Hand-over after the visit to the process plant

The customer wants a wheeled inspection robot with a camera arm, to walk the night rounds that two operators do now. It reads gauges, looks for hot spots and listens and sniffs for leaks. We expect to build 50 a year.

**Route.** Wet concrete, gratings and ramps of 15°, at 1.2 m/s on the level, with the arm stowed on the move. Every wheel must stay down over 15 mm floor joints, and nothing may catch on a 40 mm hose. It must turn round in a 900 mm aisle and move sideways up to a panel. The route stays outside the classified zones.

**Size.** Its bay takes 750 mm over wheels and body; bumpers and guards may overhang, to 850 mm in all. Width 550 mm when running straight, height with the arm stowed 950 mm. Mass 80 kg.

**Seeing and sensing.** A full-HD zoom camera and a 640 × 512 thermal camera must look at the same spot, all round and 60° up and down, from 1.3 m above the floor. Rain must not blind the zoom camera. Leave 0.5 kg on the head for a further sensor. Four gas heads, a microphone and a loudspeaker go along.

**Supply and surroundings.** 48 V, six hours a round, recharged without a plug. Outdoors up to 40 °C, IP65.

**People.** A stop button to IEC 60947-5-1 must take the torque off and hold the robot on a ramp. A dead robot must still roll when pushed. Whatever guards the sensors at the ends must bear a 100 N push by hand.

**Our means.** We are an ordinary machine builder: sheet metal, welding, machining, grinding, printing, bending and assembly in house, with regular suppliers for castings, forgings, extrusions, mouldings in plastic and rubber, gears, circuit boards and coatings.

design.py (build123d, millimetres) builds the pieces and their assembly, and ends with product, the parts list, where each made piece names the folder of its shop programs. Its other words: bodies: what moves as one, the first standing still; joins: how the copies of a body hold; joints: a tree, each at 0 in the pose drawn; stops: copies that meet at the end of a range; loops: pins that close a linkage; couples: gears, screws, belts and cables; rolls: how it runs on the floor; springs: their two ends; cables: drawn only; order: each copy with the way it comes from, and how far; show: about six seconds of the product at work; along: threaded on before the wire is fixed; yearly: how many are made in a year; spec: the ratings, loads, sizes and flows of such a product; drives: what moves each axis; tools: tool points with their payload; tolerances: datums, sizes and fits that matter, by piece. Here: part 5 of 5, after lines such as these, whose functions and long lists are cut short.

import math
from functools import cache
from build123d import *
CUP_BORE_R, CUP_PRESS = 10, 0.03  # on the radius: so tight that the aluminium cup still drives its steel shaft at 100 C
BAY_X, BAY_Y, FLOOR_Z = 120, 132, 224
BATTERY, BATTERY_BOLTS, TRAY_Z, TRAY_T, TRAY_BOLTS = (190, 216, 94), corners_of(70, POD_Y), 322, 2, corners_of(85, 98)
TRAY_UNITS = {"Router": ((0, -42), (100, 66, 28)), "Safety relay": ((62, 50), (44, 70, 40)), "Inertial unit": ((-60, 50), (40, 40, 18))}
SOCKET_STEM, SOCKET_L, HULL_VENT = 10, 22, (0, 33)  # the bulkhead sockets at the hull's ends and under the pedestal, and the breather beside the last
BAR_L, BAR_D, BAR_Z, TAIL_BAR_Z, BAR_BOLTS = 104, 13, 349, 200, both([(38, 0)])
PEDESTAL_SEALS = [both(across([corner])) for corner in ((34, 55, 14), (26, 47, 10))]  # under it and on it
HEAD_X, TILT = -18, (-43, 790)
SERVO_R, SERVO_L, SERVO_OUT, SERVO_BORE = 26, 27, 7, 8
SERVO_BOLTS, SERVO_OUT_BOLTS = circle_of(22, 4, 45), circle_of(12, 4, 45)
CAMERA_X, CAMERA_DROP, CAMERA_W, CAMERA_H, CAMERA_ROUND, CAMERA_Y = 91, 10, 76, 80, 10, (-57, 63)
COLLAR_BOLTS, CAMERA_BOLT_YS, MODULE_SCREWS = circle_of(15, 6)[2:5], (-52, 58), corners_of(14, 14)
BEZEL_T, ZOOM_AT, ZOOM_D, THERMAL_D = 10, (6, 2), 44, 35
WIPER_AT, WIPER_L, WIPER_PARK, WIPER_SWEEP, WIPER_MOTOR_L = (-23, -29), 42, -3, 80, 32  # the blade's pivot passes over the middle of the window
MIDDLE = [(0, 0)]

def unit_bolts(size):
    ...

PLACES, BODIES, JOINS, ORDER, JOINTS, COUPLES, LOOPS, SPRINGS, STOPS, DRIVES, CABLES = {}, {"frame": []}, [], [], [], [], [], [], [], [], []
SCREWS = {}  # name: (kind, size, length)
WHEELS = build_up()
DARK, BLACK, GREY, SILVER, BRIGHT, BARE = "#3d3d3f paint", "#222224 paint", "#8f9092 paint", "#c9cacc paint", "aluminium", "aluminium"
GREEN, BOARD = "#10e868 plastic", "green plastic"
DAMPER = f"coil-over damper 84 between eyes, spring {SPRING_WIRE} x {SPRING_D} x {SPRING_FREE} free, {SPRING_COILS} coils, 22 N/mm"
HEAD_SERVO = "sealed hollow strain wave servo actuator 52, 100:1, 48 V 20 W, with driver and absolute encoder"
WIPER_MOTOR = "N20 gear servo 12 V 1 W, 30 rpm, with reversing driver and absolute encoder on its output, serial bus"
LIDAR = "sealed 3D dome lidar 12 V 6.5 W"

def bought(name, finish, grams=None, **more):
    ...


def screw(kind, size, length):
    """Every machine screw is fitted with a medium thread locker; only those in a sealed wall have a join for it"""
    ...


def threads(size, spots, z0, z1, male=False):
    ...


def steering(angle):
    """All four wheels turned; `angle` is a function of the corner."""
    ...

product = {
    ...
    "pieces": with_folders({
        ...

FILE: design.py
        "Link seal": bought("ORING 72x3", "black rubber"),
        "Collar seal": bought("ORING 12.5x1.5", "black rubber"),
        "Wiper seal": bought("ORING 3x1", "black rubber"),
        "Tilt seal": bought("rotary shaft seal 15 x 21 x 3, NBR", "black rubber", 1, material="rubber NBR"),
        "Cable seal": bought("split cable sealing grommet for a 4 cable in a 12 bore", "black rubber", 0.6, material="rubber EPDM"),
        "Sealing washer M6": bought("bonded sealing washer M6, 6.7 x 11 x 1, stainless steel and NBR", "stainless steel", 0.4),
        "Sealing washer M8": bought("bonded sealing washer M8, 8.7 x 14 x 1, stainless steel and NBR", "stainless steel", 0.7),
        "Drum plug": bought("M12 bulkhead socket with O-ring and keyed plug, hybrid, 63 V, 2 poles of 16 A and 4 of 2 A", "black plastic", 20, threads=threads(12, MIDDLE, 0, -4, male=True)),
        "Pivot bush": bought("flanged bronze bush 8 x 10 x 8", "phosphor bronze", 3, material="phosphor bronze"),
        "Shoulder screw 8x40": bought("shoulder screw ISO 7379, 8 x 40, M6, black zinc flake", "blackened steel", 24, threads=threads(6, MIDDLE, -40, -51, male=True)),
        "Shoulder screw 8x55": bought("shoulder screw ISO 7379, 8 x 55, M6, black zinc flake", "blackened steel", 29, threads=threads(6, MIDDLE, -55, -66, male=True)),
        "Lock nut M6": bought("ISO7040 M6", "blackened steel"),
        "Damper body": bought(DAMPER, "aluminium", 35),
        "Damper rod": bought(DAMPER, "steel", 30),
        "Damper spring": bought(DAMPER, "steel", 43, material="spring steel"),
        "Stop pin": bought("hardened stainless dowel pin ISO 8734 C1, 6 m6 x 20", "stainless steel", 4.4),
        "Dowel 6x16": bought("ISO2338 6x16", "steel"),
        "Dowel 5x14": bought("ISO2338 5x14", "steel"),
        "Dowel 5x10": bought("ISO2338 5x10", "steel"),
        "Dowel 4x10": bought("ISO2338 4x10", "steel"),
        "Dowel 2x8": bought("ISO2338 2x8", "stainless steel"),
        "Stand-off M3x10": bought("STANDOFF M3x10", "steel"),
        "Gland": bought("potted barrier cable gland M20 x 1.5 with O-ring, four ways", "brass", 55, threads=threads(20, MIDDLE, 0, -8, male=True)),
        "Hull socket": bought("potted bulkhead socket M20 x 1.5 with O-ring and keyed plug, hybrid, 63 V 16 A, signals and Ethernet", "nickel", 55, threads=threads(20, MIDDLE, 0, -SOCKET_STEM, male=True)),
        "Battery": bought("lithium-ion battery 48 V 20 Ah in a metal case with blind mounting threads, with fuse, thermistor and a BMS whose transistor switch opens on a signal and closes again on charging voltage", "blue plastic", 7500, threads=threads(6, BATTERY_BOLTS, 0, 14) + threads(4, TRAY_BOLTS, TRAY_Z - FLOOR_Z, TRAY_Z - FLOOR_Z - 10)),
        "Computer": bought("industrial computer 12 V 25 W, cooled through its mounting face, with CAN and Ethernet", "aluminium", 650),
        "Router": bought("radio router and Ethernet switch 12 V 8 W, with a PoE port", "black plastic", 260, threads=threads(3, unit_bolts(TRAY_UNITS["Router"][1]), 0, 8)),
        "Safety relay": bought("two-channel safety relay 12 V 3 W, with DC contactor 48 V 60 A and two more contacts of 48 V 3 A", "yellow plastic", 240, threads=threads(3, unit_bolts(TRAY_UNITS["Safety relay"][1]), 0, 8)),
        "Inertial unit": bought("inertial measuring unit 12 V 0.5 W, CAN", "red paint", 45, threads=threads(3, unit_bolts(TRAY_UNITS["Inertial unit"][1]), 0, 8)),
        "Converter": bought("DC converter 48 V to 12 V 120 W", "aluminium", 130),
        "Safety barrier": bought("intrinsic-safety isolating converter board 12 V 2 W, six channels", "blue plastic", 70),
        "Service port": bought("service and charging socket M16 x 1 with O-ring and screw cap, keyed, 3 poles, 63 V 10 A", "black plastic", 25, threads=threads(16, MIDDLE, 0, -14, male=True)),
        "Brake chopper": bought("brake chopper 48 V 350 W on a heat sink, on at 57 V, with through terminals", "aluminium", 240),
        "Video encoder": bought("two-channel video encoder 48 V 4 W, fed by PoE, with 12 V outlets and through terminals", "green plastic", 25),
        "Power button": bought("latching lit push button M16 x 1 with O-ring, 48 V 5 A", GREEN, 25, threads=threads(16, MIDDLE, 0, -14, male=True)),
        "Stop button": bought("emergency stop mushroom switch 22 mm, two break contacts, 48 V 3 A", "red plastic", 60, threads=threads(22, MIDDLE, 0, -14, male=True)),
        "Stop button nut": bought("lock nut M22 x 1", "black plastic", 4, threads=threads(22, MIDDLE, 0, 5)),
        "Headlamp": bought("sealed LED headlamp 12 V 3 W", "white plastic", 40),
        "Lidar": bought(LIDAR, BLACK, 220),
        "Lidar dome": bought(LIDAR, "#3a384e plastic", 45),
        "Bumper": bought("pressure-sensitive bumper edge 104 long, 12 V 10 mA", DARK, 25, threads=threads(4, BAR_BOLTS, 0, 8)),
        "Charging coil": bought("potted wireless charging receiver 54 V 200 W", "black plastic", 220),
        "LED tape": bought("potted green LED tape 12 V 1 W, 110 long", "white plastic", 2),
        "Antenna base": bought("antenna bushing, M12 stem", "chrome", 45, threads=threads(12, MIDDLE, 0, -10, male=True) + threads(8, MIDDLE, 36, 26)),
        "Antenna nut": bought("lock nut M12 x 1, 15 across flats", "chrome", 2, threads=threads(12, MIDDLE, 0, 3)),
        "Antenna": bought("rod antenna 2.4 and 5 GHz, 140 long", "#555555 plastic", 35, threads=threads(8, MIDDLE, 36, 28, male=True)),
        "Gas sensor": bought("gas sensor head 12 V 0.3 W, M12 stem with O-ring", "stainless steel", 110, threads=threads(12, MIDDLE, 0, -10, male=True)),
        "Loudspeaker": bought("sealed flat loudspeaker 12 V 5 W, M12 stem with O-ring", "black plastic", 40, threads=threads(12, MIDDLE, 0, -10, male=True)),
        "Microphone": bought("sealed microphone 12 V 0.1 W, M12 stem with O-ring", "black plastic", 14, threads=threads(12, MIDDLE, 0, -10, male=True)),
        "Breather plug": bought("membrane breather plug M12 x 1 with O-ring", GREY, 5, threads=threads(12, MIDDLE, 0, -5, male=True)),
        "Head servo": bought(HEAD_SERVO, "blackened steel", 230, threads=threads(3, SERVO_BOLTS, 0, -8) + threads(3, SERVO_BOLTS, -SERVO_L, 8 - SERVO_L)),
        "Head servo output": bought(HEAD_SERVO, "steel", 45, threads=threads(3, SERVO_OUT_BOLTS, SERVO_OUT, 0.1)),
        "Slip ring": bought("capsule slip ring 12.5 mm, 48 V 2 A and Ethernet", "black plastic", 12),
        "Head fuse": bought("in-line fuse 2 A 125 V, slow, in a sleeve on its cable", "black plastic", 2),
        "Grommet": bought("open grommet for a 10 hole in 3 mm plate", "black rubber", 0.3, material="rubber EPDM"),
        "Access plug": bought("push-in blanking plug 32", "#c9cacc rubber", 4, material="rubber EPDM"),
        "Fill lamp": bought("infrared LED light 12 V 1 W, potted behind its own glass", "#48484c plastic", 6),
        "Zoom window": bought("stepped tempered glass window 48 x 6", "#6e7074 plastic", 26, material="glass"),
        "Thermal window": bought("stepped germanium window 39 x 6", "#6e7074 plastic", 36, material="glass"),
        "Zoom module": bought("zoom camera block 1920 x 1080, 30x, 12 V 4 W", "black plastic", 270, threads=threads(3, MODULE_SCREWS, 0, 7)),
        "Thermal module": bought("thermal camera core 640 x 512 with lens, 12 V 2 W", "black plastic", 160, threads=threads(3, MODULE_SCREWS, 0, 7)),
        "Wiper motor": bought(WIPER_MOTOR, "steel", 12),
        "Wiper spindle": bought(WIPER_MOTOR, "steel", 1),
        **{name: screw(*sizes) for name, sizes in SCREWS.items()},
    }),
    "tolerances": {"Wheel shaft": {"features": [{"at": [CUP_BORE_R + CUP_PRESS, 0, 31], "size": "h5"}]}, "Rotor cup": {"features": [{"at": [CUP_BORE_R, 0, 31], "size": "H7"}]}},
    "bodies": BODIES,
    "joins": JOINS,
    "joints": JOINTS,
    "couples": COUPLES,
    "loops": LOOPS,
    "springs": SPRINGS,
    "stops": STOPS,
    # The lift rises with the head over the shoulder (11 N m there, 22 at the elbow). Stretched out level it asks 75 N m of the shoulder: a short move under the peak,
    # after which the brake (176 N m) holds it.
    "drives": DRIVES,
    "tools": [{"on": "Zoom bezel-1", "at": [HEAD_X + CAMERA_X, TILT[0] + CAMERA_Y[0] - BEZEL_T, TILT[1] - CAMERA_DROP], "payload_kg": 0.5}],  # the head is the payload; this is for a further sensor
    "rolls": {"along": [0, -1, 0], "wheels": WHEELS},
    # Rails: the battery gives 48 V, 30 A, through a 30 A fuse; the computer holds the sum of the drives to 27 A.
    # One gas head reads flammable gas. At its alarm the computer stops the robot, calls by radio and opens the battery's switch, by a signal through the power board and the battery's lead. The call must also switch off the bay's charger, whose voltage would close the switch again.
    # DRIVE (48 V; 15 A a corner, 10 A the arm) passes the safety relay's contactor and feeds the bridges. SAFE (48 V, 3 A) leaves the battery's side through two more of the relay's
    # contacts in series, and alone feeds all eleven brake coils and gate drivers. Stop button and bumpers open both on two channels: torque is off and every brake closes, whatever
    # the controllers do and however long turning motors hold DRIVE up. A pressed bumper is bridged by the remote reset, for creeping back only; the stop button never is.
    # The bumpers meet what lies below the rails; walls and people are the lidar's work, which stops the robot short of them.
    # TOW (48 V, 1 A) comes from a hand pack on the service port, and opens only the corners' brakes, with no controller alive. The robot is lifted by slings round the hull.
    # The converter gives 12 V, 10 A for computer (5 A), router, lamps and light strips (3 A each); the power button switches it (3 A).
    # Steering, wheel, shoulder, elbow and wrist motors, their brakes and encoder rings: each its own servo board (12 A peak, held back by a thermistor at its bridges; plugs 15 A); motor and brake leads are soldered to it.
    # One cable runs to each corner, and forks to the steering board and through the hollow axis to the wheel. One runs through the chopper up the arm, forks to each board, and goes on
    # through a 2 A fuse to pan servo, slip ring and tilt servo. Ethernet lies beside it; its PoE from the router feeds video encoder, cameras, wiper and fill lamp.
    # Safety relay (supply and reset), inertial unit, loudspeaker, microphone and, through the barrier, the gas sensors: the computer. Antennas and lidar (with its
    # supply): the router. Charging coil (5 A) and service port (10 A): each its own fuse on the power board, where no two kinds of outlet take the same plug.
    # Each line here is a cable of several cores, which run loose where they twist in a hollow axis; the plugs on the boards and the slack for lifting the lid aren't drawn
    "cables": CABLES,
    "order": ORDER,
    "show": [
        {"move": {"roll": 400}, "seconds": 1.2},
        {"move": steering(lambda side, end: 53 * side * end), "seconds": 0.7},
        {"move": {**steering(lambda side, end: 0), "shoulder": 75, "elbow": 150, "wrist pitch": 75}, "seconds": 1.6},
        {"move": {"pan": 100, "tilt": -30}, "seconds": 0.8},
        {"move": {"pan": -60, "tilt": 35, "wiper": WIPER_SWEEP}, "seconds": 1},
        {"move": {"pan": 0, "tilt": 0, "wiper": 0, "shoulder": 0, "elbow": 0, "wrist pitch": 0}, "seconds": 1.4},
    ],
    "spec": {"grams": 80000, "volts": 48, "ip": 65, "run_hours": 6, "size": [None, 750, None]},
}
